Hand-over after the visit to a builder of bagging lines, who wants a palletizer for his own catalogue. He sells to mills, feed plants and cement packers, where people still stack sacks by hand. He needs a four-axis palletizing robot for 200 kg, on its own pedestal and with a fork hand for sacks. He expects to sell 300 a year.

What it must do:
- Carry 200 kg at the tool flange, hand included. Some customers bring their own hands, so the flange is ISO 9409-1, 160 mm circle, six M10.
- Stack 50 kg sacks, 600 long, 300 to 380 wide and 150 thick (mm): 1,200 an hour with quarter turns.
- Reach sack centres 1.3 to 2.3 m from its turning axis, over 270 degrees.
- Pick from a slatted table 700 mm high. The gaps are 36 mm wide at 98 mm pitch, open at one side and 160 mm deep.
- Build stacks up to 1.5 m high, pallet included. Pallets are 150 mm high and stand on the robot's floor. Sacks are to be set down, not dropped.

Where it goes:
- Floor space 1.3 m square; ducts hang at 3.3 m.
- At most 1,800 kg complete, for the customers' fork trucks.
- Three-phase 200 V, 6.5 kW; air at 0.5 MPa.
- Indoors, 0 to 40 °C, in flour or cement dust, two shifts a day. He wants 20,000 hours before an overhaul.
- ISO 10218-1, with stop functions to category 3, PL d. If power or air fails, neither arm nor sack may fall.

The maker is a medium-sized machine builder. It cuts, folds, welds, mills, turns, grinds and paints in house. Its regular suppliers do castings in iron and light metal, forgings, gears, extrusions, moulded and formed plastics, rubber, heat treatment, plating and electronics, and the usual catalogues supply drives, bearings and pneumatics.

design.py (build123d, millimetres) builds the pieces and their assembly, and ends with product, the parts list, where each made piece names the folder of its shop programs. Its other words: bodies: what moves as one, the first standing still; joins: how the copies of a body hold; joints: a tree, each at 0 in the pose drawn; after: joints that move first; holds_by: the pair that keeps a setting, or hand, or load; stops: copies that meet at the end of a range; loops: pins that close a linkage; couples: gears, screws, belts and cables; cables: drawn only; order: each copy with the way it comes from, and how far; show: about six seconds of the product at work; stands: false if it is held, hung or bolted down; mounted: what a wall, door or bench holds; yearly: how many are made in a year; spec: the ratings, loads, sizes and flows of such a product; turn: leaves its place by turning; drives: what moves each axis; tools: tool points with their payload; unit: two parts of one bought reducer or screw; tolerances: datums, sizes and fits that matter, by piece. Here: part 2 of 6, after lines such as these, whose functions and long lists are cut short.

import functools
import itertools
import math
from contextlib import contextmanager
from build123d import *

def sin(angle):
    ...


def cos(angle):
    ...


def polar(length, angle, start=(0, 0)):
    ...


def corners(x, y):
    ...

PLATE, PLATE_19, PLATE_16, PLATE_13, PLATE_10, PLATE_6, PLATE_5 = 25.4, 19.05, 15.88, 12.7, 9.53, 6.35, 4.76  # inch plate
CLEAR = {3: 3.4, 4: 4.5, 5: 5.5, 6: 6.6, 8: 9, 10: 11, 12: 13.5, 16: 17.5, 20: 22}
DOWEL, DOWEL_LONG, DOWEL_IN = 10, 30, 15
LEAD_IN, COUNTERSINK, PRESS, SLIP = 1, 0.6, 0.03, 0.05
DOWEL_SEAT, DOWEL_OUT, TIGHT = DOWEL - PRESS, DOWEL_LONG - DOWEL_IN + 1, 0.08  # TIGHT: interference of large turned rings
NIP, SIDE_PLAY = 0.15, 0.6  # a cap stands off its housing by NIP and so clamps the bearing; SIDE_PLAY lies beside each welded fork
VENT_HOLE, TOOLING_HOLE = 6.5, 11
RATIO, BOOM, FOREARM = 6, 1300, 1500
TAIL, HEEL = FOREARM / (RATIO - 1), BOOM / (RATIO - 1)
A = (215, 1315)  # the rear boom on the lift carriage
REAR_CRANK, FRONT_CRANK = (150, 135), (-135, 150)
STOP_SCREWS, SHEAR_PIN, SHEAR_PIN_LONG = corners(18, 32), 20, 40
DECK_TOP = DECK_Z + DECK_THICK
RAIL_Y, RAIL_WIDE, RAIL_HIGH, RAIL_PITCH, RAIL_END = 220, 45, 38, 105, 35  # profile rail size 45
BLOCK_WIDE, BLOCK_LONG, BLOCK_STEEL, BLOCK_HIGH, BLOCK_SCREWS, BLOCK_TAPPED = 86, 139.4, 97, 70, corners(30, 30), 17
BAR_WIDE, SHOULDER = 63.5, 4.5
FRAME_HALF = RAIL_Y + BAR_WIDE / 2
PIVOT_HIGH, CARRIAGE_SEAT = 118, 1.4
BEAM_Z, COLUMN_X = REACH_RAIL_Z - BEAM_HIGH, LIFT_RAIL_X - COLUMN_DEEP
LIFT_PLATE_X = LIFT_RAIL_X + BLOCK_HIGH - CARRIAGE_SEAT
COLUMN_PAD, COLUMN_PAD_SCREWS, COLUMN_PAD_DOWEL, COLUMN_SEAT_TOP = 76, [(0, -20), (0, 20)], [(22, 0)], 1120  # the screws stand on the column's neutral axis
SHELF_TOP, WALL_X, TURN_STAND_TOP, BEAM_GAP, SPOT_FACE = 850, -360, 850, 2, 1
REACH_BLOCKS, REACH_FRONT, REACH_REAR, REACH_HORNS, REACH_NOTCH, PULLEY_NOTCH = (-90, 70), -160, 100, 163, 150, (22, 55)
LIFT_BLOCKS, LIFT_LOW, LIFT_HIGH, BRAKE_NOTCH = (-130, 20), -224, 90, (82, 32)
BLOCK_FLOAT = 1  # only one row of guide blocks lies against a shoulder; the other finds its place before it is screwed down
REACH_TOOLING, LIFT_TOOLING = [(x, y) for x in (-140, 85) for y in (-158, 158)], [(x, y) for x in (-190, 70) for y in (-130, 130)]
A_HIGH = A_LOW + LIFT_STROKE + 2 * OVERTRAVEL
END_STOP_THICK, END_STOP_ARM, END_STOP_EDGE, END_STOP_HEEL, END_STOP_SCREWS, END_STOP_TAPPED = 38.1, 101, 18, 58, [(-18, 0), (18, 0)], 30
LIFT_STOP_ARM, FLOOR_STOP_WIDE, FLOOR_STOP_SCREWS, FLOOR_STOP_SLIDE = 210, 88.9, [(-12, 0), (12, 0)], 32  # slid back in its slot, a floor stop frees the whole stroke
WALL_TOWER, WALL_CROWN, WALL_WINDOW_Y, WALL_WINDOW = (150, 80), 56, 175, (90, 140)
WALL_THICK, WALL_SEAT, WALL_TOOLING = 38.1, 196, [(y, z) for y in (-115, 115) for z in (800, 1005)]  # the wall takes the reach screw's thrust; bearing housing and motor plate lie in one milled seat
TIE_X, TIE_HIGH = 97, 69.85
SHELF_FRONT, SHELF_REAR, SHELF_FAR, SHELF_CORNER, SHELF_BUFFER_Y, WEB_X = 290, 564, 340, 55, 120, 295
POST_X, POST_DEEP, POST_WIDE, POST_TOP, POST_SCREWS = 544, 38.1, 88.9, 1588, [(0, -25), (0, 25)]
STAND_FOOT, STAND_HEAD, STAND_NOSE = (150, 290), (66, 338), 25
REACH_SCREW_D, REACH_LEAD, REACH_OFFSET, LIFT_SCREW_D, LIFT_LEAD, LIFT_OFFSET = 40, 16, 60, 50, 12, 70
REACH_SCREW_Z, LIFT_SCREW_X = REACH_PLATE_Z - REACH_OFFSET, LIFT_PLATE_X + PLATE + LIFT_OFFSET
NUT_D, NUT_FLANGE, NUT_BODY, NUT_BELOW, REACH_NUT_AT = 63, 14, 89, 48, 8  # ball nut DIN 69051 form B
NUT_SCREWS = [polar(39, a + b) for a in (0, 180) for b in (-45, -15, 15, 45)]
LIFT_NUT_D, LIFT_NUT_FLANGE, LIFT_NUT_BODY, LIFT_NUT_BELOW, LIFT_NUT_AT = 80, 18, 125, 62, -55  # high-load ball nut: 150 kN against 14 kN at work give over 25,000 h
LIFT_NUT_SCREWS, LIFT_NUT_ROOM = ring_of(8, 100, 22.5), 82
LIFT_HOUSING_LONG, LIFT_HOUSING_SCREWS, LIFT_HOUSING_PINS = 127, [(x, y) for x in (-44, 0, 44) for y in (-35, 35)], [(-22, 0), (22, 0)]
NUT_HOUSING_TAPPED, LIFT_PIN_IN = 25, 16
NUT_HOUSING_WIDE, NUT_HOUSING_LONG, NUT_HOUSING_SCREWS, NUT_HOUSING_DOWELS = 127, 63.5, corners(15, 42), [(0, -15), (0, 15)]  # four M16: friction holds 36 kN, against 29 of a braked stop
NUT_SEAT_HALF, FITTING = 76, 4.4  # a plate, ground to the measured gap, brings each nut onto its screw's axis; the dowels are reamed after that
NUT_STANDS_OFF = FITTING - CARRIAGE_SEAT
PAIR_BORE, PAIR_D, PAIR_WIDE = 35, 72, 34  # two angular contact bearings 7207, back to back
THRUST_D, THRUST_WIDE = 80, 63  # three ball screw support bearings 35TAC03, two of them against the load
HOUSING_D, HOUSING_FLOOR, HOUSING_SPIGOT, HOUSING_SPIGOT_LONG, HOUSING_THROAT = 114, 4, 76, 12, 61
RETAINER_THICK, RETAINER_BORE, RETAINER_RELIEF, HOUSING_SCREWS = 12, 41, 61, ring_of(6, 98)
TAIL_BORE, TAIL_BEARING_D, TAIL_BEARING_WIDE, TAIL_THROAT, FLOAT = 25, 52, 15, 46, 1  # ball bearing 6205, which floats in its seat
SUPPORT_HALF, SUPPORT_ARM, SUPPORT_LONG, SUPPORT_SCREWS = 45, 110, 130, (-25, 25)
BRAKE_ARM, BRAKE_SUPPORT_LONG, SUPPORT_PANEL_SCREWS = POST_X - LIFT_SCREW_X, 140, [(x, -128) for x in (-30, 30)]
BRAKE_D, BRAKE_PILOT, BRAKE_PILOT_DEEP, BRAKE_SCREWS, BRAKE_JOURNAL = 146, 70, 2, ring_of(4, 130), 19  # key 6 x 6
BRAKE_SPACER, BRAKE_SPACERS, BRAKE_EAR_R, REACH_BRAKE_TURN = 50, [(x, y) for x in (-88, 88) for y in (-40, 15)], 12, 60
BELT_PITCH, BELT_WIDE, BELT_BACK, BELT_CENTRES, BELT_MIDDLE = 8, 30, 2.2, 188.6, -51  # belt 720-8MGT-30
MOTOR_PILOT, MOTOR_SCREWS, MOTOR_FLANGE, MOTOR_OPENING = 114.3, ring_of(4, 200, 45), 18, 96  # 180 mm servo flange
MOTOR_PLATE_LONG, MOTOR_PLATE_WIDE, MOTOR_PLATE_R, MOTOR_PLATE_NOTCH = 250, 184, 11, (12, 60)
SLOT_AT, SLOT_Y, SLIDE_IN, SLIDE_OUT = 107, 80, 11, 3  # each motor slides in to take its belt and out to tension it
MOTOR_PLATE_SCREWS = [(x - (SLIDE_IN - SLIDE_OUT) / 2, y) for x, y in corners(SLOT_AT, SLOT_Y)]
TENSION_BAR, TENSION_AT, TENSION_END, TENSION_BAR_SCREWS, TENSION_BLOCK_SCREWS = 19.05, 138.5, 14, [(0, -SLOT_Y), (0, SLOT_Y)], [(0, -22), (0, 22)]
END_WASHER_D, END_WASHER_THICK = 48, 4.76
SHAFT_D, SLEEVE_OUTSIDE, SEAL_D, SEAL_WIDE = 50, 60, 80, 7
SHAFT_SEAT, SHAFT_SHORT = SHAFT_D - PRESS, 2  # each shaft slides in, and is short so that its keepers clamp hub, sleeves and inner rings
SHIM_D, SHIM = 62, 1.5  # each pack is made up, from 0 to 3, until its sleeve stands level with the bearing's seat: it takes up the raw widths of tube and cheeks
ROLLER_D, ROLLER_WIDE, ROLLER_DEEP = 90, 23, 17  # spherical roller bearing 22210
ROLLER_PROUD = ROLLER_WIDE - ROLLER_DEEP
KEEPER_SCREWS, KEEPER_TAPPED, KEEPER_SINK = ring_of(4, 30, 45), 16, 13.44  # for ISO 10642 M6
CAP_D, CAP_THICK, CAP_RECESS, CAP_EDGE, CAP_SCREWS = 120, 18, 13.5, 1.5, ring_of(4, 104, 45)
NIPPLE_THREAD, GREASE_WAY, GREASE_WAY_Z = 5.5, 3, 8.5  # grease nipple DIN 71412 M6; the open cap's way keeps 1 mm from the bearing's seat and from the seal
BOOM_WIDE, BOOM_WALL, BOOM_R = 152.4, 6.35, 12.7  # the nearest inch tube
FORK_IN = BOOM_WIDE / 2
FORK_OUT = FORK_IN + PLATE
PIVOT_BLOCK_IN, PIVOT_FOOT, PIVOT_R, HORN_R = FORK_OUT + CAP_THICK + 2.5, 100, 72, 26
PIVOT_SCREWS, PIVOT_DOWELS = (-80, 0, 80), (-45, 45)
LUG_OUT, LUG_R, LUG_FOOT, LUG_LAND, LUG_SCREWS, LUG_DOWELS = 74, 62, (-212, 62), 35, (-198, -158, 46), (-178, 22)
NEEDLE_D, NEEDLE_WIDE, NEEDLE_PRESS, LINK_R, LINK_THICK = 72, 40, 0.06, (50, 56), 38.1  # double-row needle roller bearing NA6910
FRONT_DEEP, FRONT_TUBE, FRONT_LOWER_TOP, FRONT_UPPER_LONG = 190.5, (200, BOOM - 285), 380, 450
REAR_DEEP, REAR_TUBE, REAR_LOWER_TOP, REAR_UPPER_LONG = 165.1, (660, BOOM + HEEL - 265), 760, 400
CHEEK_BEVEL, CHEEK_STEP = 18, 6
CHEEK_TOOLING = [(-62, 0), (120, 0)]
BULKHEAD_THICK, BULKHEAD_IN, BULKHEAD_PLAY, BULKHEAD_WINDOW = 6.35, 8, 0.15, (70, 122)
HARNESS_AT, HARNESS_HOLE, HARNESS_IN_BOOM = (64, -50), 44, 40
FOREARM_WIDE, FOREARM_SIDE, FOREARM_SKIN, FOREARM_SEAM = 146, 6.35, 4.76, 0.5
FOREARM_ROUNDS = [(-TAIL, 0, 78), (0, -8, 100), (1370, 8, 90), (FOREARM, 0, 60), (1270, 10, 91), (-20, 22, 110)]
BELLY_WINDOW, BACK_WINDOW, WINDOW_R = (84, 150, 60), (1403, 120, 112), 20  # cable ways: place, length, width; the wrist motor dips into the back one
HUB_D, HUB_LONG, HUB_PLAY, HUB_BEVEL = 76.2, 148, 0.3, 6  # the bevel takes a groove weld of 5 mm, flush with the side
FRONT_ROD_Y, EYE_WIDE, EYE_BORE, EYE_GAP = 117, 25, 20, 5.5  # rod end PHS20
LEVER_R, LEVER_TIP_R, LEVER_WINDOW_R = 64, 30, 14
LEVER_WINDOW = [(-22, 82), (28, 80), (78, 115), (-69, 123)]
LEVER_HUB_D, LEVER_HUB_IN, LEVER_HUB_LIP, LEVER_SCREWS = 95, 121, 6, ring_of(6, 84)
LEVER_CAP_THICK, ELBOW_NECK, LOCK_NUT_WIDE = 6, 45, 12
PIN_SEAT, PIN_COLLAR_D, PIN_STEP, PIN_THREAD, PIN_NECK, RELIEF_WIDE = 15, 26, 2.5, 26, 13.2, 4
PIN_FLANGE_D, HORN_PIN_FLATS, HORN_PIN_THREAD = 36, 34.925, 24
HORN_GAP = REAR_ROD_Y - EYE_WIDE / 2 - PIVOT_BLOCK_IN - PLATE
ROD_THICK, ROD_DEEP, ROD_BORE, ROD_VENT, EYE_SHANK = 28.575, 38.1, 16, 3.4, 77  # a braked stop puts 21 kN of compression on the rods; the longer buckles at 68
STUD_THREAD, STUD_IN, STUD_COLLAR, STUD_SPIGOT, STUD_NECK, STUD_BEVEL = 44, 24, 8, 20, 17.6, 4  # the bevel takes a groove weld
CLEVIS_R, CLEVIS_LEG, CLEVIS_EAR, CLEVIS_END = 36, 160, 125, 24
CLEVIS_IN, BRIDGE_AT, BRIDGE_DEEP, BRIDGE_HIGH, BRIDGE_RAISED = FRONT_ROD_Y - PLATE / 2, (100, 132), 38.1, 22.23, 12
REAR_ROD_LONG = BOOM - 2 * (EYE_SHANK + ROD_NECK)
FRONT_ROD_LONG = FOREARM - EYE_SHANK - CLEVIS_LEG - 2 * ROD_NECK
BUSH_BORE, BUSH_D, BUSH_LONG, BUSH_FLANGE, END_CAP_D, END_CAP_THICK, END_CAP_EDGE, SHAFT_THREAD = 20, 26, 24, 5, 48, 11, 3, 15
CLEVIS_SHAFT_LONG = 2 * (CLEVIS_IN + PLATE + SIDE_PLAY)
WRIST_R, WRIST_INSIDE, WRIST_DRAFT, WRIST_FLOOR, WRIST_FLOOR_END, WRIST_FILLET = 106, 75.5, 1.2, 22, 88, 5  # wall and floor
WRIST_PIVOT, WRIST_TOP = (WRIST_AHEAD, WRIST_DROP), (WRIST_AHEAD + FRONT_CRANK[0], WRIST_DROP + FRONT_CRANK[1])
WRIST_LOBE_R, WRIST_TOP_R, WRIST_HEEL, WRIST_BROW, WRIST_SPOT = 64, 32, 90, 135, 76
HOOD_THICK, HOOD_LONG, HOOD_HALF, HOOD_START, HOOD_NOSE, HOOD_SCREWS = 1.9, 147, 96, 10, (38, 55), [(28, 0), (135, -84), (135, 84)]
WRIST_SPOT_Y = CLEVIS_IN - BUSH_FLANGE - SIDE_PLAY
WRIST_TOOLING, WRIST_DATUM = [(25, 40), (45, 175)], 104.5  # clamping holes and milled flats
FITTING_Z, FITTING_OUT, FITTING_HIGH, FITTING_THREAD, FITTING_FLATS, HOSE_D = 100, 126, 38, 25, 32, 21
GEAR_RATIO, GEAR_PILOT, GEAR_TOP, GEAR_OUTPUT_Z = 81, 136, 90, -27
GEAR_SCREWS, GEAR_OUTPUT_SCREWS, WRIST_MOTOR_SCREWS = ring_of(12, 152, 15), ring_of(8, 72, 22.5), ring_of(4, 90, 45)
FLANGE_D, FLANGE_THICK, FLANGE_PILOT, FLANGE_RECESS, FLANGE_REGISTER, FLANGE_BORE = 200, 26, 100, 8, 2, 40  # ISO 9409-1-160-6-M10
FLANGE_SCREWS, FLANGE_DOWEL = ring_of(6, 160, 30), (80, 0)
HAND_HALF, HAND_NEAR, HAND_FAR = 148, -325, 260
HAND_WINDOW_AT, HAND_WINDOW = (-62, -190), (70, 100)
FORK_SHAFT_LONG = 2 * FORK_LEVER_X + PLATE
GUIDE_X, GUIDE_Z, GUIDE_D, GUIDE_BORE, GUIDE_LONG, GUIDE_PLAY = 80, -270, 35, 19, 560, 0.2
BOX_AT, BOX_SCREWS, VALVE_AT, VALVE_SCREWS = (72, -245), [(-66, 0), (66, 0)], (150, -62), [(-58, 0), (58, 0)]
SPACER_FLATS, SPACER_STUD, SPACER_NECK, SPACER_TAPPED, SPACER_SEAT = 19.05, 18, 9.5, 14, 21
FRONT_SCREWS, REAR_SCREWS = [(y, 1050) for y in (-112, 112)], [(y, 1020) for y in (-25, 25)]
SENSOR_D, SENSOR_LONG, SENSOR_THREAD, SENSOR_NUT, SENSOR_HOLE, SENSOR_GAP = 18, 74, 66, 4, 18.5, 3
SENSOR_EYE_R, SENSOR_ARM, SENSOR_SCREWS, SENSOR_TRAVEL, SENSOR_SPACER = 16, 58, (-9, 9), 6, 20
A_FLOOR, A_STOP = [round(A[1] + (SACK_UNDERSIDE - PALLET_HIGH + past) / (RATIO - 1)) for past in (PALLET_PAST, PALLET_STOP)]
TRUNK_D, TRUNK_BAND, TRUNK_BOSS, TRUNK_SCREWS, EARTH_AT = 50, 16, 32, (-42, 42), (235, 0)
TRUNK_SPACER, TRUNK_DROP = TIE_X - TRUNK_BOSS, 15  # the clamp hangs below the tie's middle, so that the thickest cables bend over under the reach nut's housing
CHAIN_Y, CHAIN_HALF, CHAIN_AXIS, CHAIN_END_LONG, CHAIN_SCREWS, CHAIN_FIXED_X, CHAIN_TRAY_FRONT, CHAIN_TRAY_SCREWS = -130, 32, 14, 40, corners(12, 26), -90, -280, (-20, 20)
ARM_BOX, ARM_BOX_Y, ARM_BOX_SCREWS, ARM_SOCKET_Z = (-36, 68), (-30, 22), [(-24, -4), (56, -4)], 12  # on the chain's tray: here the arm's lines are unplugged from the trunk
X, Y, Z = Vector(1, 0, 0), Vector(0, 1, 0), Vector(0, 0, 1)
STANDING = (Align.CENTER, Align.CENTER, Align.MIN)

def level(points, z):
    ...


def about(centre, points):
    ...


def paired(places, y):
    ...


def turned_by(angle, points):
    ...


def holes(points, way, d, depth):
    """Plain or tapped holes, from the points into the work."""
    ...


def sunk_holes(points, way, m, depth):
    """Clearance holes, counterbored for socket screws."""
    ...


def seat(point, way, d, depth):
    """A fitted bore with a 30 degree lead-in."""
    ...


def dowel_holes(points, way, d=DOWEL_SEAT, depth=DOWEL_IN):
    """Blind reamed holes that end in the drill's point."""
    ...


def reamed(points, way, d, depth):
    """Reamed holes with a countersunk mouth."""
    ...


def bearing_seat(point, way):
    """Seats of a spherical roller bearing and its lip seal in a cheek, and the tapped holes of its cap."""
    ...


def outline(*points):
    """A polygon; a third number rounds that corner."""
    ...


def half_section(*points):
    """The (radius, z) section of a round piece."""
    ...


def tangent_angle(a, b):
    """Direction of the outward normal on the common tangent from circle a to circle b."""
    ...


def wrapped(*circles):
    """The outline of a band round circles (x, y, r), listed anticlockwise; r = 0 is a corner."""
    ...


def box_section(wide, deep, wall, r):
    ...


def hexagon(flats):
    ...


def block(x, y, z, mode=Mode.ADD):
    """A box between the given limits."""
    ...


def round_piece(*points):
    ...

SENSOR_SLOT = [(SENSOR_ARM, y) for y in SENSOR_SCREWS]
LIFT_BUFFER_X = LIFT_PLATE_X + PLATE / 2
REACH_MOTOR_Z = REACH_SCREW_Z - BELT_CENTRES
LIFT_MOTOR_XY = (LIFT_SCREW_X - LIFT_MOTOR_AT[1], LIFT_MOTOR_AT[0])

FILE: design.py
def make_column_pad():
    with BuildPart() as piece:
        with BuildSketch():
            RectangleRounded(COLUMN_PAD, COLUMN_PAD, 3)
        extrude(amount=FITTING)
        holes(level(COLUMN_PAD_SCREWS, 0), Z, CLEAR[20], FITTING)
        holes(level(COLUMN_PAD_DOWEL, 0), Z, DOWEL, FITTING)
    return piece.part


def drive_holes(screw, motor, angle):
    """What a wall of the frame has for a bearing housing, a motor plate and its tension block."""
    holes([(*screw, PLATE)], -Z, HOUSING_D + 4, SPOT_FACE)
    seat((*screw, PLATE - SPOT_FACE), -Z, HOUSING_SPIGOT, PLATE)
    holes([(*motor, PLATE)], -Z, MOTOR_OPENING, PLATE)
    holes(level(about(motor, turned_by(angle, MOTOR_PLATE_SCREWS)), PLATE), -Z, 10, PLATE)
    holes(level(about(motor, turned_by(angle, about((TENSION_AT, 0), TENSION_BLOCK_SCREWS))), PLATE), -Z, 8, PLATE)


def make_front_wall():
    (foot, head), top = WALL_TOWER, REACH_SCREW_Z + WALL_CROWN
    with BuildPart() as piece:
        with BuildSketch():
            add(outline((-FRAME_HALF, DECK_TOP), (FRAME_HALF, DECK_TOP), (FRAME_HALF, BEAM_Z), (foot, BEAM_Z, 15), (head, top, 15), (-head, top, 15), (-foot, BEAM_Z, 15), (-FRAME_HALF, BEAM_Z)))
            with Locations([(side * WALL_WINDOW_Y, (DECK_TOP + BEAM_Z) / 2) for side in (-1, 1)]):
                RectangleRounded(*WALL_WINDOW, 30, mode=Mode.SUBTRACT)
        extrude(amount=WALL_THICK)
        block((-WALL_SEAT / 2, WALL_SEAT / 2), (DECK_TOP, top), (PLATE, WALL_THICK), Mode.SUBTRACT)
        drive_holes((0, REACH_SCREW_Z), (0, REACH_MOTOR_Z), -90)
        holes(level(about((0, REACH_SCREW_Z), HOUSING_SCREWS), PLATE), -Z, 8, PLATE)
        holes(level(about((0, REACH_SCREW_Z), BRAKE_SPACERS), 0), Z, 10, PLATE)
        holes(level(FRONT_SCREWS, 0), Z, 12, SPACER_SEAT)
        holes(level(WALL_TOOLING, 0), Z, TOOLING_HOLE, WALL_THICK)
    return piece.part


def make_shelf():
    near = -FRAME_HALF - PLATE_19 - 10
    with BuildPart() as piece:
        extrude(outline((SHELF_FRONT, near, 10), (SHELF_REAR - 15, near, 10), (SHELF_REAR, near + SHELF_CORNER, 10), (SHELF_REAR, SHELF_FAR - SHELF_CORNER, 10), (SHELF_REAR - SHELF_CORNER, SHELF_FAR, 10),
                        (SHELF_FRONT + SHELF_CORNER, SHELF_FAR, 10), (SHELF_FRONT, -near, 10)), PLATE)
        drive_holes((LIFT_SCREW_X, 0), LIFT_MOTOR_XY, 90)
        holes(level(about((LIFT_SCREW_X, 0), turned_by(90, HOUSING_SCREWS)), PLATE), -Z, 8, PLATE)
        holes([(LIFT_BUFFER_X, side * SHELF_BUFFER_Y, PLATE) for side in (-1, 1)], -Z, 8, PLATE)
        holes(level(about((POST_X, 0), POST_SCREWS), PLATE), -Z, CLEAR[16], PLATE)
    return piece.part


def make_shelf_web():
    with BuildPart() as piece:
        Box(2 * FRAME_HALF, SHELF_TOP - PLATE - DECK_TOP, PLATE_19, align=(Align.CENTER, Align.MIN, Align.MIN))
    return piece.part


def make_cross_tie():
    with BuildPart() as piece:
        Box(2 * FRAME_HALF, TIE_HIGH, PLATE, align=STANDING)
        holes([(x, 0, PLATE) for x in SUPPORT_SCREWS], -Z, 10, PLATE)
        holes([(x, -TRUNK_DROP, 0) for x in TRUNK_SCREWS], Z, 8, 14)
        holes([(CHAIN_Y + x, TIE_HIGH / 2, PLATE / 2) for x in CHAIN_TRAY_SCREWS], -Y, 6, 13)
    return piece.part


def make_rear_post():
    with BuildPart() as piece:
        Box(POST_DEEP, POST_WIDE, POST_TOP - SHELF_TOP, align=STANDING)
        holes(level(POST_SCREWS, 0), Z, 16, 28)
        holes([(0, y, POST_TOP - SHELF_TOP) for y in SUPPORT_SCREWS], -Z, 10, 19)
        holes([(POST_DEEP / 2, y, z - SHELF_TOP) for y, z in REAR_SCREWS], -X, 12, SPACER_SEAT)
    return piece.part


def make_turn_stand():
    high, (inner, outer) = TURN_STAND_TOP - DECK_TOP, STAND_HEAD
    with BuildPart() as piece:
        extrude(outline((STAND_FOOT[0], 0), (STAND_FOOT[1], 0), (outer, high - STAND_NOSE), (outer, high), (inner, high), (inner, high - STAND_NOSE)), PLATE)
        holes([(BELT_CENTRES + x, high, PLATE / 2) for x, y in MOTOR_PLATE_SCREWS if y > 0], -Y, 10, 19)
        holes([(BELT_CENTRES + TENSION_AT, high, PLATE / 2)], -Y, 8, 19)
    return piece.part


def stop_bar(arm):
    with BuildPart() as piece:
        block((-BAR_WIDE / 2, BAR_WIDE / 2), (-END_STOP_HEEL, arm), (0, END_STOP_THICK))
        holes(level(END_STOP_SCREWS, 0), Z, CLEAR[12], END_STOP_THICK)
    return piece.part


def make_end_stop():
    with BuildPart() as piece:
        add(stop_bar(END_STOP_ARM + END_STOP_EDGE))
        holes([(0, END_STOP_ARM, 0)], Z, 8, 13)
    return piece.part


FLOOR_STOP_X = LIFT_PLATE_X + FLOOR_STOP_WIDE / 2
STOP_SLOT_AT = FLOOR_STOP_X + FLOOR_STOP_SLIDE / 2 - LIFT_BUFFER_X + END_STOP_ARM
STOP_SLOT_LONG = math.dist(*FLOOR_STOP_SCREWS) + FLOOR_STOP_SLIDE + 10  # its ends stop the floor stop's two M10 screws


def make_lift_end_stop():
    with BuildPart() as piece:
        add(stop_bar(LIFT_STOP_ARM))
        with BuildSketch():
            with Locations((0, STOP_SLOT_AT)):
                SlotOverall(STOP_SLOT_LONG, CLEAR[10], rotation=90)
        extrude(amount=END_STOP_THICK, mode=Mode.SUBTRACT)
    return piece.part


def make_floor_stop():
    """It hangs under a lift end stop, and passes the buffer's thrust straight up into it."""
    with BuildPart() as piece:
        Box(FLOOR_STOP_WIDE, PLATE, A_HIGH - A_STOP, align=(Align.CENTER, Align.CENTER, Align.MAX))
        holes(level(FLOOR_STOP_SCREWS, 0), -Z, 10, 19)
    return piece.part


def make_sensor_bracket():
    slot = math.dist(*SENSOR_SLOT) + 2 * SENSOR_TRAVEL
    with BuildPart() as piece:
        with BuildSketch():
            add(wrapped((0, 0, SENSOR_EYE_R), (SENSOR_ARM, -slot / 2, 10), (SENSOR_ARM, slot / 2, 10)))
            Circle(SENSOR_HOLE / 2, mode=Mode.SUBTRACT)
            with Locations((SENSOR_ARM, 0)):
                SlotCenterToCenter(slot, CLEAR[6], rotation=90, mode=Mode.SUBTRACT)
        extrude(amount=PLATE_5)
    return piece.part


def make_chain_tray():
    end = TIE_X + PLATE
    with BuildPart() as piece:
        with BuildSketch():
            with Locations(((CHAIN_TRAY_FRONT + end) / 2, 0)):
                RectangleRounded(end - CHAIN_TRAY_FRONT, 2 * CHAIN_HALF + 4, 5)
        extrude(amount=PLATE_6)
        holes([(TIE_X + PLATE / 2, y, 0) for y in CHAIN_TRAY_SCREWS], Z, CLEAR[6], PLATE_6)
        holes(level(about((CHAIN_FIXED_X, 0), CHAIN_SCREWS) + ARM_BOX_SCREWS, PLATE_6), -Z, 5, PLATE_6)
    return piece.part


# ================================================================ screw drives
def make_motor_plate():
    end, half, (deep, wide) = MOTOR_PLATE_LONG / 2, MOTOR_PLATE_WIDE / 2, MOTOR_PLATE_NOTCH
    side = [(end, half, MOTOR_PLATE_R), (-end, half, MOTOR_PLATE_R), (-end, wide + deep, 5), (deep - end, wide, 5)]
    with BuildPart() as piece:
        with BuildSketch():
            add(outline(*side, *[(x, -y, r) for x, y, r in side[::-1]]))
            with Locations(corners(SLOT_AT, SLOT_Y)):
                SlotCenterToCenter(SLIDE_IN + SLIDE_OUT, CLEAR[10], mode=Mode.SUBTRACT)
        extrude(amount=PLATE_13)
        seat((0, 0, PLATE_13), -Z, MOTOR_PILOT, PLATE_13)
        holes(level(MOTOR_SCREWS, PLATE_13), -Z, 12, PLATE_13)
        holes([(MOTOR_PLATE_LONG / 2, 0, PLATE_13 / 2)], -X, 6, 23)
    return piece.part


def tensioner(screws):
    with BuildPart() as piece:
        Box(TENSION_BAR, math.dist(*screws) + 2 * TENSION_END, TENSION_BAR, align=STANDING)
        holes(level(screws, TENSION_BAR), -Z, CLEAR[8], TENSION_BAR)
        holes([(TENSION_BAR / 2, 0, PLATE_13 / 2)], -X, CLEAR[6], TENSION_BAR)
    return piece.part


def make_tension_bar():
    return tensioner(TENSION_BAR_SCREWS)


def make_tension_block():
    return tensioner(TENSION_BLOCK_SCREWS)


def make_end_washer():
    with BuildPart() as piece:
        Cylinder(END_WASHER_D / 2, END_WASHER_THICK, align=STANDING)
        holes([(0, 0, 0)], Z, CLEAR[12], END_WASHER_THICK)
    return piece.part


def screw_housing(d, wide):
    r, spigot, high = HOUSING_D / 2, (HOUSING_SPIGOT - SLIP) / 2, HOUSING_FLOOR + wide - NIP
    with BuildPart() as piece:
        revolve(half_section((HOUSING_THROAT / 2, -HOUSING_SPIGOT_LONG), (spigot - LEAD_IN, -HOUSING_SPIGOT_LONG), (spigot, LEAD_IN - HOUSING_SPIGOT_LONG), (spigot, 0),
                             (r, 0), (r, high), (HOUSING_THROAT / 2, high)), Axis.Z)
        seat((0, 0, high), -Z, d, wide - NIP)
        holes(level(HOUSING_SCREWS, high), -Z, CLEAR[8], high)
    return piece.part


def make_bearing_housing():
    return screw_housing(PAIR_D, PAIR_WIDE)


def make_thrust_housing():
    return screw_housing(THRUST_D, THRUST_WIDE)


def make_bearing_retainer():
    r = HOUSING_D / 2
    with BuildPart() as piece:
        revolve(half_section((RETAINER_RELIEF / 2, 0), (r, 0), (r, RETAINER_THICK - LEAD_IN), (r - LEAD_IN, RETAINER_THICK), (RETAINER_BORE / 2, RETAINER_THICK), (RETAINER_BORE / 2, 2), (RETAINER_RELIEF / 2, 2)), Axis.Z)
        holes(level(HOUSING_SCREWS, RETAINER_THICK), -Z, CLEAR[8], RETAINER_THICK)
    return piece.part


def tail_support(r, arm, long):
    with BuildPart() as piece:
        extrude(wrapped((0, 0, r), (10 - SUPPORT_HALF, 10 - long, 10), (SUPPORT_HALF - 10, 10 - long, 10)), PLATE_19)
        holes([(0, 0, 0)], Z, TAIL_THROAT, PLATE_19)
        holes([(0, 0, PLATE_19)], -Z, TAIL_BEARING_D, TAIL_BEARING_WIDE + FLOAT)
        holes([(x, -arm, PLATE_19) for x in SUPPORT_SCREWS], -Z, CLEAR[10], PLATE_19)
    return piece.part


def make_tail_support():
    with BuildPart() as piece:
        add(tail_support(SUPPORT_HALF, SUPPORT_ARM, SUPPORT_LONG))
        seat((0, 0, PLATE_19), -Z, TAIL_BEARING_D, TAIL_BEARING_WIDE)
    return piece.part


def make_brake_support():
    with BuildPart() as piece:
        add(tail_support(BRAKE_D / 2, BRAKE_ARM, BRAKE_SUPPORT_LONG))
        holes([(0, 0, PLATE_19)], -Z, BRAKE_PILOT, BRAKE_PILOT_DEEP)
        seat((0, 0, PLATE_19 - BRAKE_PILOT_DEEP), -Z, TAIL_BEARING_D, TAIL_BEARING_WIDE - BRAKE_PILOT_DEEP)
        holes(level(BRAKE_SCREWS, PLATE_19), -Z, 8, PLATE_19)
        holes(level(SUPPORT_PANEL_SCREWS, PLATE_19), -Z, 6, PLATE_19)
    return piece.part


def make_brake_plate():
    """It stands on four spacers in front of the reach belt, and is centred on the screw before its own screws are tightened."""
    round_, (low_left, high_left, low_right, high_right) = (0, 0, BRAKE_D / 2), [(*p, BRAKE_EAR_R) for p in BRAKE_SPACERS]
    with BuildPart() as piece:
        extrude(wrapped(round_, high_left, low_left, round_, low_right, high_right), PLATE_13)
        seat((0, 0, PLATE_13), -Z, BRAKE_PILOT, PLATE_13)
        holes(level(turned_by(REACH_BRAKE_TURN, BRAKE_SCREWS), PLATE_13), -Z, 8, PLATE_13)
        holes(level(BRAKE_SPACERS, PLATE_13), -Z, CLEAR[10], PLATE_13)
    return piece.part


def nut_housing(d, offset, below, long, m, nut_screws):
    half = NUT_HOUSING_WIDE / 2
    with BuildPart() as piece:
        block((-half, half), (-below, offset - NUT_STANDS_OFF), (0, long))
        seat((0, 0, 0), Z, d, long)
        holes(level(nut_screws, 0), Z, m, 19)
    return piece.part


def on_foot(points, offset, long):
    """Places on the face with which a nut's housing lies on its fitting plate."""
    return [(across, offset - NUT_STANDS_OFF, long / 2 + along) for along, across in points]


def make_nut_housing():
    with BuildPart() as piece:
        add(nut_housing(NUT_D, REACH_OFFSET, NUT_BELOW, NUT_HOUSING_LONG, 8, NUT_SCREWS))
        holes(on_foot(NUT_HOUSING_SCREWS, REACH_OFFSET, NUT_HOUSING_LONG), -Y, 16, NUT_HOUSING_TAPPED)
        dowel_holes(on_foot(NUT_HOUSING_DOWELS, REACH_OFFSET, NUT_HOUSING_LONG), -Y)
    return piece.part


def make_lift_nut_housing():
    with BuildPart() as piece:
        add(nut_housing(LIFT_NUT_D, LIFT_OFFSET, LIFT_NUT_BELOW, LIFT_HOUSING_LONG, 10, LIFT_NUT_SCREWS))
        holes([(0, 0, LIFT_HOUSING_LONG)], -Z, LIFT_NUT_ROOM, LIFT_HOUSING_LONG / 2)
        holes(on_foot(LIFT_HOUSING_SCREWS, LIFT_OFFSET, LIFT_HOUSING_LONG), -Y, 16, NUT_HOUSING_TAPPED)
        dowel_holes(on_foot(LIFT_HOUSING_PINS, LIFT_OFFSET, LIFT_HOUSING_LONG), -Y, SHEAR_PIN - PRESS, LIFT_PIN_IN + 1)
    return piece.part


def fitting_plate(long, its_screws, pins, pin_hole):
    with BuildPart() as piece:
        with BuildSketch():
            RectangleRounded(long, NUT_HOUSING_WIDE, 3)
        extrude(amount=FITTING)
        holes(level(its_screws, 0), Z, CLEAR[16], FITTING)
        holes(level(pins, 0), Z, pin_hole, FITTING)
    return piece.part


def make_fitting_plate():
    return fitting_plate(NUT_HOUSING_LONG, NUT_HOUSING_SCREWS, NUT_HOUSING_DOWELS, DOWEL)


def make_lift_fitting_plate():
    return fitting_plate(LIFT_HOUSING_LONG, LIFT_HOUSING_SCREWS, LIFT_HOUSING_PINS, SHEAR_PIN)


CARRIAGE_HALF = RAIL_Y + BLOCK_WIDE / 2


def block_screws(blocks):
    return [p for x in blocks for side in (-1, 1) for p in about((x, side * RAIL_Y), BLOCK_SCREWS)]


def block_seats(blocks):
    """Two milled seats under a carriage, and the holes for its four guide blocks."""
    shoulder = RAIL_Y - BLOCK_WIDE / 2
    for ys in ((shoulder, CARRIAGE_HALF), (-CARRIAGE_HALF, BLOCK_FLOAT - shoulder)):
        block((-300, 300), ys, (0, CARRIAGE_SEAT), Mode.SUBTRACT)
    sunk_holes(level(block_screws(blocks), PLATE), -Z, 10, PLATE)


def make_reach_carriage():
    half, y, nut, (deep, wide) = CARRIAGE_HALF, PIVOT_BLOCK_IN + PLATE / 2, (REACH_NUT_AT, 0), PULLEY_NOTCH
    with BuildPart() as piece:
        extrude(outline((REACH_FRONT, -half, 5), (REACH_HORNS, -half, 5), (REACH_HORNS, -REACH_NOTCH - 20, 5), (REACH_REAR + 5, -REACH_NOTCH, 15), (REACH_REAR + 5, REACH_NOTCH, 15),
                        (REACH_HORNS, REACH_NOTCH + 20, 5), (REACH_HORNS, half, 5), (REACH_FRONT, half, 5),
                        (REACH_FRONT, wide + deep, 15), (REACH_FRONT + deep, wide, 15), (REACH_FRONT + deep, -wide, 15), (REACH_FRONT, -wide - deep, 15)), PLATE)
        block_seats(REACH_BLOCKS)
        block((REACH_FRONT, REACH_HORNS), (-NUT_SEAT_HALF, NUT_SEAT_HALF), (0, CARRIAGE_SEAT), Mode.SUBTRACT)
        holes([(*HARNESS_AT, 0)], Z, HARNESS_HOLE, PLATE)
        holes(level(about((0, CHAIN_Y), CHAIN_SCREWS), 0), Z, 5, 12)
        holes(level(about(nut, NUT_HOUSING_SCREWS), PLATE), -Z, CLEAR[16], PLATE)
        sunk_holes(level(paired(PIVOT_SCREWS, y), 0), Z, 12, PLATE)
        holes(level(about(nut, NUT_HOUSING_DOWELS) + paired(PIVOT_DOWELS, y), PLATE), -Z, DOWEL, PLATE)
        holes(level(REACH_TOOLING, PLATE), -Z, TOOLING_HOLE, PLATE)
    return piece.part

def make_lift_carriage():
    y, nut, half, (deep, wide) = LUG_OUT - PLATE / 2, (LIFT_NUT_AT, 0), CARRIAGE_HALF, BRAKE_NOTCH
    side = [(LIFT_LOW, half, 5), (LIFT_HIGH, half, 5), (LIFT_HIGH, wide, 5), (LIFT_HIGH - deep, wide, 12)]
    with BuildPart() as piece:
        extrude(outline(*side, *[(x, -across, r) for x, across, r in side[::-1]]), PLATE)
        block_seats(LIFT_BLOCKS)
        block((LIFT_LOW, LIFT_HIGH), (-NUT_SEAT_HALF, NUT_SEAT_HALF), (PLATE - CARRIAGE_SEAT, PLATE), Mode.SUBTRACT)
        holes(level(about(nut, LIFT_HOUSING_SCREWS), PLATE), -Z, CLEAR[16], PLATE)
        holes(level(about(nut, LIFT_HOUSING_PINS), PLATE), -Z, SHEAR_PIN, PLATE)
        holes(level(paired(LUG_SCREWS, y), PLATE), -Z, CLEAR[12], PLATE)
        holes(level(paired(LUG_DOWELS, y), PLATE), -Z, DOWEL, PLATE)
        holes(level(paired([LIFT_HIGH], RAIL_Y), PLATE / 2), -X, 8, 13)
        holes(level(LIFT_TOOLING, PLATE), -Z, TOOLING_HOLE, PLATE)
    return piece.part


def pivot_block(*horn):
    with BuildPart() as piece:
        extrude(wrapped((-PIVOT_FOOT, -PIVOT_HIGH, 0), (PIVOT_FOOT, -PIVOT_HIGH, 0), (PIVOT_FOOT, 35 - PIVOT_HIGH, 0), (0, 0, PIVOT_R), (-PIVOT_FOOT, 35 - PIVOT_HIGH, 0)), PLATE)
        if horn:
            extrude(wrapped((0, 0, PIVOT_R - 8), (*horn, HORN_R)), PLATE)
            holes([(*horn, PLATE)], -Z, 20, PLATE)
        bearing_seat((0, 0, PLATE), -Z)
        holes([(x, -PIVOT_HIGH, PLATE / 2) for x in PIVOT_SCREWS], Y, 12, 26)
        dowel_holes([(x, -PIVOT_HIGH, PLATE / 2) for x in PIVOT_DOWELS], Y)
    return piece.part


def make_pivot_block():
    return pivot_block()


def make_horned_pivot_block():
    """The near block, whose horn anchors the rear levelling rod."""
    return pivot_block(*REAR_CRANK)


LUG_REACH = LIFT_PLATE_X - A[0]


def make_lift_lug():
    low, high = LUG_FOOT
    with BuildPart() as piece:
        extrude(wrapped((0, 0, LUG_R), (LUG_REACH - LUG_LAND, low, 0), (LUG_REACH, low, 0), (LUG_REACH, high, 0)), PLATE)
        seat((0, 0, PLATE), -Z, SHAFT_D, PLATE)
        holes([(LUG_REACH, z, PLATE / 2) for z in LUG_SCREWS], -X, 12, 25)
        dowel_holes([(LUG_REACH, z, PLATE / 2) for z in LUG_DOWELS], -X)
        holes(level([(70, 20), (70, -70)], PLATE), -Z, TOOLING_HOLE, PLATE)
    return piece.part


# ================================================================ booms
def boom_tube(deep, ends):
    with BuildPart() as piece:
        extrude(Plane.YZ.offset(ends[0]) * box_section(deep, BOOM_WIDE, BOOM_WALL, BOOM_R), ends[1] - ends[0])
    return piece.part


def make_front_boom_tube():
    return boom_tube(FRONT_DEEP, FRONT_TUBE)


def make_rear_boom_tube():
    return boom_tube(REAR_DEEP, REAR_TUBE)


def bulkhead(deep):
    inset = BOOM_WALL + BULKHEAD_PLAY
    with BuildPart() as piece:
        with BuildSketch():
            RectangleRounded(deep - 2 * inset, BOOM_WIDE - 2 * inset, BOOM_R - BOOM_WALL)
        extrude(amount=BULKHEAD_THICK)
    return piece.part


def make_front_bulkhead():
    with BuildPart() as piece:
        add(bulkhead(FRONT_DEEP))
        holes([(0, side * HARNESS_IN_BOOM, 0) for side in (-1, 1)], Z, HARNESS_HOLE, BULKHEAD_THICK)
    return piece.part


def make_rear_bulkhead():
    with BuildPart() as piece:
        add(bulkhead(REAR_DEEP))
        with BuildSketch():
            RectangleRounded(*BULKHEAD_WINDOW, WINDOW_R)
        extrude(amount=BULKHEAD_THICK, mode=Mode.SUBTRACT)
    return piece.part


def cheek(deep, long, bevel):
    """A fork cheek: round about its pivot, bevelled where it ends on the tube."""
    with BuildPart() as piece:
        extrude(wrapped((0, 0, deep / 2), (long, -deep / 2, 0), (long, deep / 2, 0)), PLATE)
        chamfer(piece.edges().group_by(Axis.Z)[-1].sort_by(Axis.X)[-1], bevel)
    return piece.part


def make_front_lower_cheek():
    with BuildPart() as piece:
        add(cheek(FRONT_DEEP, FRONT_LOWER_TOP, CHEEK_BEVEL))
        seat((0, 0, PLATE), -Z, SHAFT_D, PLATE)
        holes(level(CHEEK_TOOLING, PLATE), -Z, TOOLING_HOLE, PLATE)
    return piece.part


def make_front_upper_cheek():
    with BuildPart() as piece:
        add(cheek(FRONT_DEEP, FRONT_UPPER_LONG, CHEEK_STEP))
        bearing_seat((0, 0, PLATE), -Z)
    return piece.part


def make_rear_lower_cheek():
    with BuildPart() as piece:
        add(cheek(REAR_DEEP, REAR_LOWER_TOP, CHEEK_BEVEL))
        for x in (0, HEEL):
            bearing_seat((x, 0, PLATE), -Z)
    return piece.part


def make_rear_upper_cheek():
    with BuildPart() as piece:
        add(cheek(REAR_DEEP, REAR_UPPER_LONG, CHEEK_STEP))
        bearing_seat((0, 0, PLATE), -Z)
    return piece.part


LINK_NIPPLE = (TAIL + LINK_R[1], 0, LINK_THICK / 2)  # its way meets the groove in the needle bearing's outer ring


def make_short_link():
    with BuildPart() as piece:
        extrude(wrapped((0, 0, LINK_R[0]), (TAIL, 0, LINK_R[1])), LINK_THICK)
        seat((0, 0, LINK_THICK), -Z, SHAFT_D, LINK_THICK)
        seat((TAIL, 0, LINK_THICK), -Z, NEEDLE_D - NEEDLE_PRESS, LINK_THICK)
        holes(level([(TAIL / 3, 0), (2 * TAIL / 3, 0)], LINK_THICK), -Z, TOOLING_HOLE, LINK_THICK)
        holes([LINK_NIPPLE], -X, 6, NIPPLE_THREAD + 3)
        holes([LINK_NIPPLE], -X, GREASE_WAY, LINK_R[1])
    return piece.part


def main_shaft(end):
    """A plain shaft between two bearings whose outer faces lie this far from its middle."""
    r, near = SHAFT_SEAT / 2, end - SHAFT_SHORT
    with BuildPart() as piece:
        revolve(half_section((0, -end), (r - 0.5, -end), (r, LEAD_IN - end), (r, near - LEAD_IN), (r - 0.5, near), (0, near)), Axis.Z)
        holes(level(KEEPER_SCREWS, -end), Z, 6, KEEPER_TAPPED)
        holes(level(KEEPER_SCREWS, near), -Z, 6, KEEPER_TAPPED)
    return piece.part


PIVOT_END, BLOCK_OUT, LEVER_BEARING_Y = FORK_OUT + ROLLER_PROUD, PIVOT_BLOCK_IN + PLATE, LEVER_HUB_IN + LEVER_HUB_LIP


def make_pivot_shaft():
    return main_shaft(PIVOT_END)


def make_boom_shaft():
    return main_shaft(BLOCK_OUT + ROLLER_PROUD)


def make_elbow_shaft():
    r, neck, shoulder, end = SHAFT_SEAT / 2, PAIR_BORE / 2, PIVOT_END - SHAFT_SHORT, LEVER_BEARING_Y + PAIR_WIDE + LOCK_NUT_WIDE + 2
    with BuildPart() as piece:
        revolve(half_section((0, -PIVOT_END), (r - 0.5, -PIVOT_END), (r, LEAD_IN - PIVOT_END), (r, shoulder - LEAD_IN), (r - 0.5, shoulder), (neck, shoulder),
                             (neck, end - 1.2), (neck - 1.2, end), (0, end)), Axis.Z)
        holes(level(KEEPER_SCREWS, -PIVOT_END), Z, 6, KEEPER_TAPPED)
    return piece.part


def make_elbow_collar():
    """It passes the lock nut's grip from the lever's bearing to the boom's, and the open cap's seal runs on it."""
    bore, r, land, long = (PAIR_BORE + SLIP) / 2, SLEEVE_OUTSIDE / 2, CAP_THICK - ROLLER_PROUD + 1, LEVER_BEARING_Y - PIVOT_END
    return round_piece((bore, 0), (r, 0), (r, land - LEAD_IN), (r - 0.5, land), (ELBOW_NECK / 2, land), (ELBOW_NECK / 2, long), (bore, long))


def make_keeper_plate():
    with BuildPart() as piece:
        Cylinder(SLEEVE_OUTSIDE / 2, PLATE_6, align=STANDING)
        holes([(0, 0, 0)], Z, CLEAR[8], PLATE_6)
        holes(level(KEEPER_SCREWS, 0), Z, CLEAR[6], PLATE_6)
        with Locations(*[Plane(p, z_dir=-Z) for p in level(KEEPER_SCREWS, PLATE_6)]):
            Cone(KEEPER_SINK / 2, 0, KEEPER_SINK / 2, align=STANDING, mode=Mode.SUBTRACT)
    return piece.part


SLEEVE_DEEP = ROLLER_DEEP + SHIM
SLEEVES = {"Hub sleeve": FORK_OUT - SLEEVE_DEEP - HUB_LONG / 2, "Link sleeve": FORK_OUT - SLEEVE_DEEP - LINK_THICK / 2, "Block sleeve": BLOCK_OUT - SLEEVE_DEEP - FORK_OUT,
           "Lug sleeve": 2 * (LUG_OUT - PLATE), "Needle sleeve": FORK_IN - SHIM - NEEDLE_WIDE / 2}


def pivot_sleeve(name):
    bore, r, long = SHAFT_D / 2 + SLIP, SLEEVE_OUTSIDE / 2, SLEEVES[name]
    return round_piece((bore + 0.5, 0), (r - 0.5, 0), (r, LEAD_IN), (r, long - LEAD_IN), (r - 0.5, long), (bore + 0.5, long), (bore, long - LEAD_IN), (bore, LEAD_IN))


def make_hub_sleeve():
    return pivot_sleeve("Hub sleeve")


def make_link_sleeve():
    return pivot_sleeve("Link sleeve")


def make_block_sleeve():
    return pivot_sleeve("Block sleeve")


def make_lug_sleeve():
    return pivot_sleeve("Lug sleeve")


def make_needle_sleeve():
    return pivot_sleeve("Needle sleeve")


def bearing_cap(*inside):
    r, ring = CAP_D / 2, ROLLER_D / 2 + SLIP
    with BuildPart() as piece:
        revolve(half_section((ring, 0), (r, 0), (r, CAP_THICK - CAP_EDGE), (r - CAP_EDGE, CAP_THICK), *inside, (SEAL_D / 2, ROLLER_PROUD), (ring, ROLLER_PROUD)), Axis.Z)
        sunk_holes(level(CAP_SCREWS, CAP_THICK), -Z, 6, CAP_THICK)
    return piece.part


def make_bearing_cap():
    with BuildPart() as piece:
        add(bearing_cap((0, CAP_THICK), (0, CAP_RECESS), (SEAL_D / 2, CAP_RECESS)))
        holes([(0, 0, CAP_THICK)], -Z, 6, CAP_THICK)
    return piece.part


def make_open_cap():
    with BuildPart() as piece:
        add(bearing_cap((SEAL_D / 2 + 0.5, CAP_THICK), (SEAL_D / 2, CAP_THICK - LEAD_IN)))
        holes([(-CAP_D / 2, 0, GREASE_WAY_Z)], X, 6, NIPPLE_THREAD + 3)
        holes([(-CAP_D / 2, 0, GREASE_WAY_Z)], X, GREASE_WAY, CAP_D / 2)
    return piece.part


# ================================================================ forearm, from the elbow
HUBS = [(-TAIL, 0), (0, 0), (FOREARM, 0)]
SKIN_WIDE = FOREARM_WIDE - 2 * FOREARM_SIDE


def make_forearm_side():
    with BuildPart() as piece:
        extrude(wrapped(*FOREARM_ROUNDS), FOREARM_SIDE)
        holes(level(HUBS, 0), Z, HUB_D + HUB_PLAY, FOREARM_SIDE)
    return piece.part


def window_plane(side, window):
    """The outside of the back (1) or belly (-1) at the middle of its cable way."""
    a, b = FOREARM_ROUNDS[2 + side:4 + side]
    angle, near = tangent_angle(a, b), Vector(window[0], side * 100)
    out = Vector(cos(angle), sin(angle))
    return Plane(near - out * (near - Vector(polar(a[2], angle, a))).dot(out), x_dir=Z, z_dir=out)


def forearm_skin(side, window):
    _, long, wide = window
    with BuildPart() as piece:
        with BuildSketch():
            add(wrapped(*FOREARM_ROUNDS))
            add(wrapped(*[(x, y, r - FOREARM_SKIN) for x, y, r in FOREARM_ROUNDS]), mode=Mode.SUBTRACT)
        extrude(amount=SKIN_WIDE / 2, both=True)
        split(bisect_by=Plane((0, side * FOREARM_SEAM, 0), z_dir=Y * side))
        with BuildSketch(window_plane(side, window)):
            RectangleRounded(wide, long, WINDOW_R)
        extrude(amount=-2 * FOREARM_SKIN, mode=Mode.SUBTRACT)
    return piece.part


def make_forearm_back():
    return forearm_skin(1, BACK_WINDOW)


def make_forearm_belly():
    return forearm_skin(-1, BELLY_WINDOW)


def make_forearm_hub():
    with BuildPart() as piece:
        Cylinder(HUB_D / 2, HUB_LONG)
        chamfer(piece.edges().filter_by(GeomType.CIRCLE), HUB_BEVEL)
        for side in (-1, 1):
            seat((0, 0, side * HUB_LONG / 2), Z * -side, SHAFT_D, HUB_LONG)
    return piece.part


# ================================================================ levelling linkage
def make_elbow_lever():
    with BuildPart() as piece:
        with BuildSketch():
            add(wrapped((0, 0, LEVER_R), (*REAR_CRANK, LEVER_TIP_R), (*FRONT_CRANK, LEVER_TIP_R)))
            add(wrapped(*[(*p, LEVER_WINDOW_R) for p in LEVER_WINDOW]), mode=Mode.SUBTRACT)
            Circle((LEVER_HUB_D + HUB_PLAY) / 2, mode=Mode.SUBTRACT)
        extrude(amount=PLATE_16)
        reamed([(*REAR_CRANK, PLATE_16)], -Z, EYE_BORE, PLATE_16)
        reamed([(*FRONT_CRANK, 0)], Z, EYE_BORE, PLATE_16)
    return piece.part


LEVER_HUB_LONG = LEVER_HUB_LIP + PAIR_WIDE - NIP


def make_lever_hub():
    with BuildPart() as piece:
        Cylinder(LEVER_HUB_D / 2, LEVER_HUB_LONG, align=STANDING)
        holes([(0, 0, 0)], Z, HOUSING_THROAT, LEVER_HUB_LONG)
        seat((0, 0, LEVER_HUB_LONG), -Z, PAIR_D, PAIR_WIDE - NIP)
        holes(level(LEVER_SCREWS, LEVER_HUB_LONG), -Z, 5, 13)
    return piece.part


def make_lever_cap():
    r = LEVER_HUB_D / 2
    with BuildPart() as piece:
        revolve(half_section((HOUSING_THROAT / 2, 0), (r, 0), (r, LEVER_CAP_THICK - LEAD_IN), (r - LEAD_IN, LEVER_CAP_THICK), (HOUSING_THROAT / 2, LEVER_CAP_THICK)), Axis.Z)
        holes(level(LEVER_SCREWS, LEVER_CAP_THICK), -Z, CLEAR[5], LEVER_CAP_THICK)
    return piece.part


def threaded_end(shoulder, way, m, neck, long):
    """(radius, z) from a shoulder over the relief and the thread to the tip."""
    return [(r, shoulder + way * z) for r, z in ((neck / 2, 0), (neck / 2, RELIEF_WIDE), (m / 2, RELIEF_WIDE), (m / 2, long - 1.5), (m / 2 - 1.5, long), (0, long))]


def eye_journal(collar):
    """(radius, z) from a pin's flange over the seat of a rod end to the tip."""
    r, end = EYE_BORE / 2 - 0.01, collar + EYE_WIDE - 1
    return [(PIN_COLLAR_D / 2, collar - PIN_STEP), (PIN_COLLAR_D / 2, collar), (r, collar), (r, end - 0.5), (r - 0.5, end), *threaded_end(end, 1, 16, PIN_NECK, PIN_THREAD)]


def make_lever_pin():
    """Its flange is drawn onto the lever by a nut behind."""
    r, flange = (EYE_BORE + PRESS) / 2, PIN_FLANGE_D / 2
    return round_piece(*threaded_end(-PIN_SEAT, -1, 16, PIN_NECK, PIN_THREAD)[::-1], (r - 0.5, -PIN_SEAT), (r, LEAD_IN - PIN_SEAT), (r, 0), (flange, 0), (flange, EYE_GAP - PIN_STEP), *eye_journal(EYE_GAP))


def make_horn_pin():
    """It is screwed into the horn up to its hexagon, and leaves the horn's back flush."""
    with BuildPart() as piece:
        revolve(half_section(*threaded_end(0, -1, 20, STUD_NECK, HORN_PIN_THREAD)[::-1], (PIN_COLLAR_D / 2, 0), *eye_journal(HORN_GAP)), Axis.Z)
        extrude(hexagon(HORN_PIN_FLATS), HORN_GAP - PIN_STEP)
    return piece.part


def rod_bar(long):
    """A flat bar, thin across the robot and deep in the side view, with a vented bore for a stud in each end."""
    with BuildPart() as piece:
        Box(ROD_THICK, ROD_DEEP, long, align=STANDING)
        for end, way in ((0, Z), (long, -Z)):
            holes([(0, 0, end)], way, ROD_BORE, STUD_SPIGOT + 4)
            holes([(ROD_THICK / 2, 0, end + way.Z * (STUD_SPIGOT + 2))], -X, ROD_VENT, ROD_THICK / 2)
    return piece.part


def make_rear_rod():
    return rod_bar(REAR_ROD_LONG)


def make_front_rod():
    return rod_bar(FRONT_ROD_LONG)


def make_rod_stud():
    spigot, end = ROD_BORE / 2 - 0.1, STUD_COLLAR + STUD_THREAD
    return round_piece((0, -STUD_SPIGOT), (spigot - LEAD_IN, -STUD_SPIGOT), (spigot, LEAD_IN - STUD_SPIGOT), (spigot, 0), (ROD_THICK / 2 - STUD_BEVEL, 0), (ROD_THICK / 2, STUD_BEVEL), (ROD_THICK / 2, STUD_COLLAR), (STUD_NECK / 2, STUD_COLLAR),
                       (STUD_NECK / 2, STUD_COLLAR + RELIEF_WIDE), (10, STUD_COLLAR + RELIEF_WIDE), (10, end - 1.2), (8.8, end), (0, end))


def clevis_side(long):
    with BuildPart() as piece:
        extrude(wrapped((0, 0, CLEVIS_R), (long - 5, 5 - CLEVIS_END, 5), (long - 5, CLEVIS_END - 5, 5)), PLATE)
        seat((0, 0, 0), Z, BUSH_D, PLATE)
    return piece.part


def make_clevis_leg():
    with BuildPart() as piece:
        add(clevis_side(CLEVIS_LEG))
        holes([(CLEVIS_LEG, 0, PLATE / 2)], -X, 20, STUD_IN + 6)
    return piece.part


def make_clevis_ear():
    return clevis_side(CLEVIS_EAR)


BRIDGE_LEAN = math.degrees(math.atan2(BRIDGE_AT[1] - BRIDGE_AT[0], 2 * CLEVIS_IN))
BRIDGE_LONG = 2 * CLEVIS_IN / cos(BRIDGE_LEAN)


def make_clevis_bridge():
    half, skew = BRIDGE_DEEP / 2, BRIDGE_DEEP / 2 * sin(BRIDGE_LEAN) / cos(BRIDGE_LEAN)
    with BuildPart() as piece:
        extrude(Plane.XZ * outline((-half, -skew), (half, skew), (half, BRIDGE_LONG + skew), (-half, BRIDGE_LONG - skew)), BRIDGE_HIGH / 2, both=True)
    return piece.part


def plain_shaft(long):
    r, end = (BUSH_BORE + PRESS) / 2, long / 2
    with BuildPart() as piece:
        revolve(half_section((0, -end), (r - 0.5, -end), (r, LEAD_IN - end), (r, end - LEAD_IN), (r - 0.5, end), (0, end)), Axis.Z)
        for side in (-1, 1):
            holes([(0, 0, side * end)], Z * -side, 6, SHAFT_THREAD)
    return piece.part


def make_clevis_shaft():
    return plain_shaft(CLEVIS_SHAFT_LONG)


def make_fork_shaft():
    return plain_shaft(FORK_SHAFT_LONG)


def make_end_cap():
    r = END_CAP_D / 2
    with BuildPart() as piece:
        revolve(half_section((0, 0), (r, 0), (r, END_CAP_THICK - END_CAP_EDGE), (r - END_CAP_EDGE, END_CAP_THICK), (0, END_CAP_THICK)), Axis.Z)
        sunk_holes([(0, 0, END_CAP_THICK)], -Z, 6, END_CAP_THICK)
    return piece.part


# ================================================================ wrist
BROW = (-WRIST_R - 1, WRIST_BROW, 0)
HOOD_ANGLE = tangent_angle((*WRIST_TOP, WRIST_TOP_R), BROW)
HOOD_PLANE = Plane((BROW[0], 0, BROW[1]), x_dir=(sin(HOOD_ANGLE), 0, -cos(HOOD_ANGLE)), z_dir=(cos(HOOD_ANGLE), 0, sin(HOOD_ANGLE)))


def wrist_plan(r, z):
    return Plane.XY.offset(z) * wrapped((0, 0, r), (300, -r, 0), (300, r, 0))


def wrist_casting(stock=0, profile=None):
    """The wrist housing as it leaves the sand: a round-nosed wall on a floor, cut to the side profile."""
    lean, top = sin(WRIST_DRAFT) / cos(WRIST_DRAFT), WRIST_TOP[1] + WRIST_TOP_R + 5
    profile = profile or wrapped((-WRIST_R - 1, 0, 0), (WRIST_HEEL, 0, 0), (*WRIST_PIVOT, WRIST_LOBE_R), (*WRIST_TOP, WRIST_TOP_R), BROW)
    with BuildPart() as room:
        extrude(wrist_plan(WRIST_INSIDE, WRIST_FLOOR), top, taper=-WRIST_DRAFT)
        fillet(room.edges().group_by(Axis.Z)[0], WRIST_FILLET)
    with BuildPart() as piece:
        extrude(wrist_plan(WRIST_R + stock * lean, -stock), top + stock, taper=WRIST_DRAFT)
        extrude(Plane.XZ * profile, 2 * WRIST_R, both=True, mode=Mode.INTERSECT)
        add(room.part, mode=Mode.SUBTRACT)
        with BuildSketch(Plane.XY.offset(-stock - 1)):
            with Locations((WRIST_FLOOR_END + 100 + (stock + 1) * lean, 0)):
                RectangleRounded(200, 2 * (WRIST_INSIDE - 0.2 - (WRIST_FLOOR + stock + 1) * lean), WRIST_FILLET)
        extrude(amount=WRIST_FLOOR + stock + 1 + 2 * WRIST_FILLET, taper=-WRIST_DRAFT, mode=Mode.SUBTRACT)
    return piece.part


def make_wrist_housing():
    (fx, fz), (gx, gz), spot = WRIST_PIVOT, WRIST_TOP, WRIST_SPOT_Y
    with BuildPart() as piece:
        add(wrist_casting())
        seat((0, 0, 0), Z, GEAR_PILOT, WRIST_FLOOR)
        holes(level(GEAR_SCREWS, 0), Z, 6, 15)
        for side in (-1, 1):
            split(bisect_by=Plane((0, side * WRIST_DATUM, 0), z_dir=Y * -side))
            holes([(fx, side * FORK_OUT, fz)], Y * side, CAP_D + 2, 10)
            holes([(fx, side * FORK_OUT, fz)], Y * -side, SEAL_D, FORK_OUT)
            seat((fx, side * FORK_OUT, fz), Y * -side, ROLLER_D, ROLLER_DEEP)
            holes([(fx + x, side * FORK_OUT, fz + z) for x, z in CAP_SCREWS], Y * -side, 6, 16)
            holes([(gx, side * spot, gz)], Y * side, WRIST_SPOT, 10)
            seat((gx, side * spot, gz), Y * -side, BUSH_BORE, spot)
        holes([(x, -WRIST_R, z) for x, z in WRIST_TOOLING], Y, CLEAR[8], 2 * WRIST_R)
        holes([(-WRIST_R, 0, FITTING_Z)], X, FITTING_THREAD, WRIST_R / 2)
        holes([HOOD_PLANE.from_local_coords(p) for p in level(HOOD_SCREWS, 0)], -HOOD_PLANE.z_dir, 5, 10)
    return piece.part


def make_wrist_hood():
    end = HOOD_START + HOOD_LONG
    with BuildPart() as piece:
        with BuildSketch():
            with BuildLine():
                nose = ThreePointArc(HOOD_NOSE, (HOOD_START, 0), (HOOD_NOSE[0], -HOOD_NOSE[1]))
                for side, at in ((1, 0), (-1, 1)):
                    TangentArc(nose @ at, (end, side * HOOD_HALF), tangent=(nose % at) * -side)
                Line((end, -HOOD_HALF), (end, HOOD_HALF))
            make_face()
        extrude(amount=HOOD_THICK, dir=Z)
        holes(level(HOOD_SCREWS, 0), Z, CLEAR[5], HOOD_THICK)
    return piece.part


def make_tool_flange():
    r, top = FLANGE_D / 2, FLANGE_THICK
    with BuildPart() as piece:
        revolve(half_section((FLANGE_BORE / 2, 0), (r - LEAD_IN, 0), (r, LEAD_IN), (r, top - LEAD_IN), (r - LEAD_IN, top), (FLANGE_BORE / 2, top)), Axis.Z)
        seat((0, 0, 0), Z, FLANGE_PILOT, FLANGE_RECESS)
        seat((0, 0, top), -Z, FLANGE_PILOT, FLANGE_REGISTER)
        sunk_holes(level(GEAR_OUTPUT_SCREWS, FLANGE_RECESS), Z, 8, top)
        holes(level(FLANGE_SCREWS, 0), Z, 10, top)
        holes([(*FLANGE_DOWEL, 0)], Z, DOWEL_SEAT, top)
    return piece.part


# ================================================================ hand
GUIDES = [(side * GUIDE_X, GUIDE_Z) for side in (-1, 1)]


def make_hand_plate():
    with BuildPart() as piece:
        with BuildSketch():
            with Locations((0, (HAND_NEAR + HAND_FAR) / 2)):
                RectangleRounded(2 * HAND_HALF, HAND_FAR - HAND_NEAR, 10)
            with Locations(HAND_WINDOW_AT):
                RectangleRounded(*HAND_WINDOW, 20, mode=Mode.SUBTRACT)
        extrude(amount=PLATE_10)
        seat((0, 0, PLATE_10), -Z, FLANGE_PILOT, PLATE_10)
        holes(level(FLANGE_SCREWS, PLATE_10), -Z, CLEAR[10], PLATE_10)
        holes([(*FLANGE_DOWEL, PLATE_10)], -Z, DOWEL, PLATE_10)
        holes(level(about(BOX_AT, BOX_SCREWS), PLATE_10), -Z, 5, PLATE_10)
    return piece.part
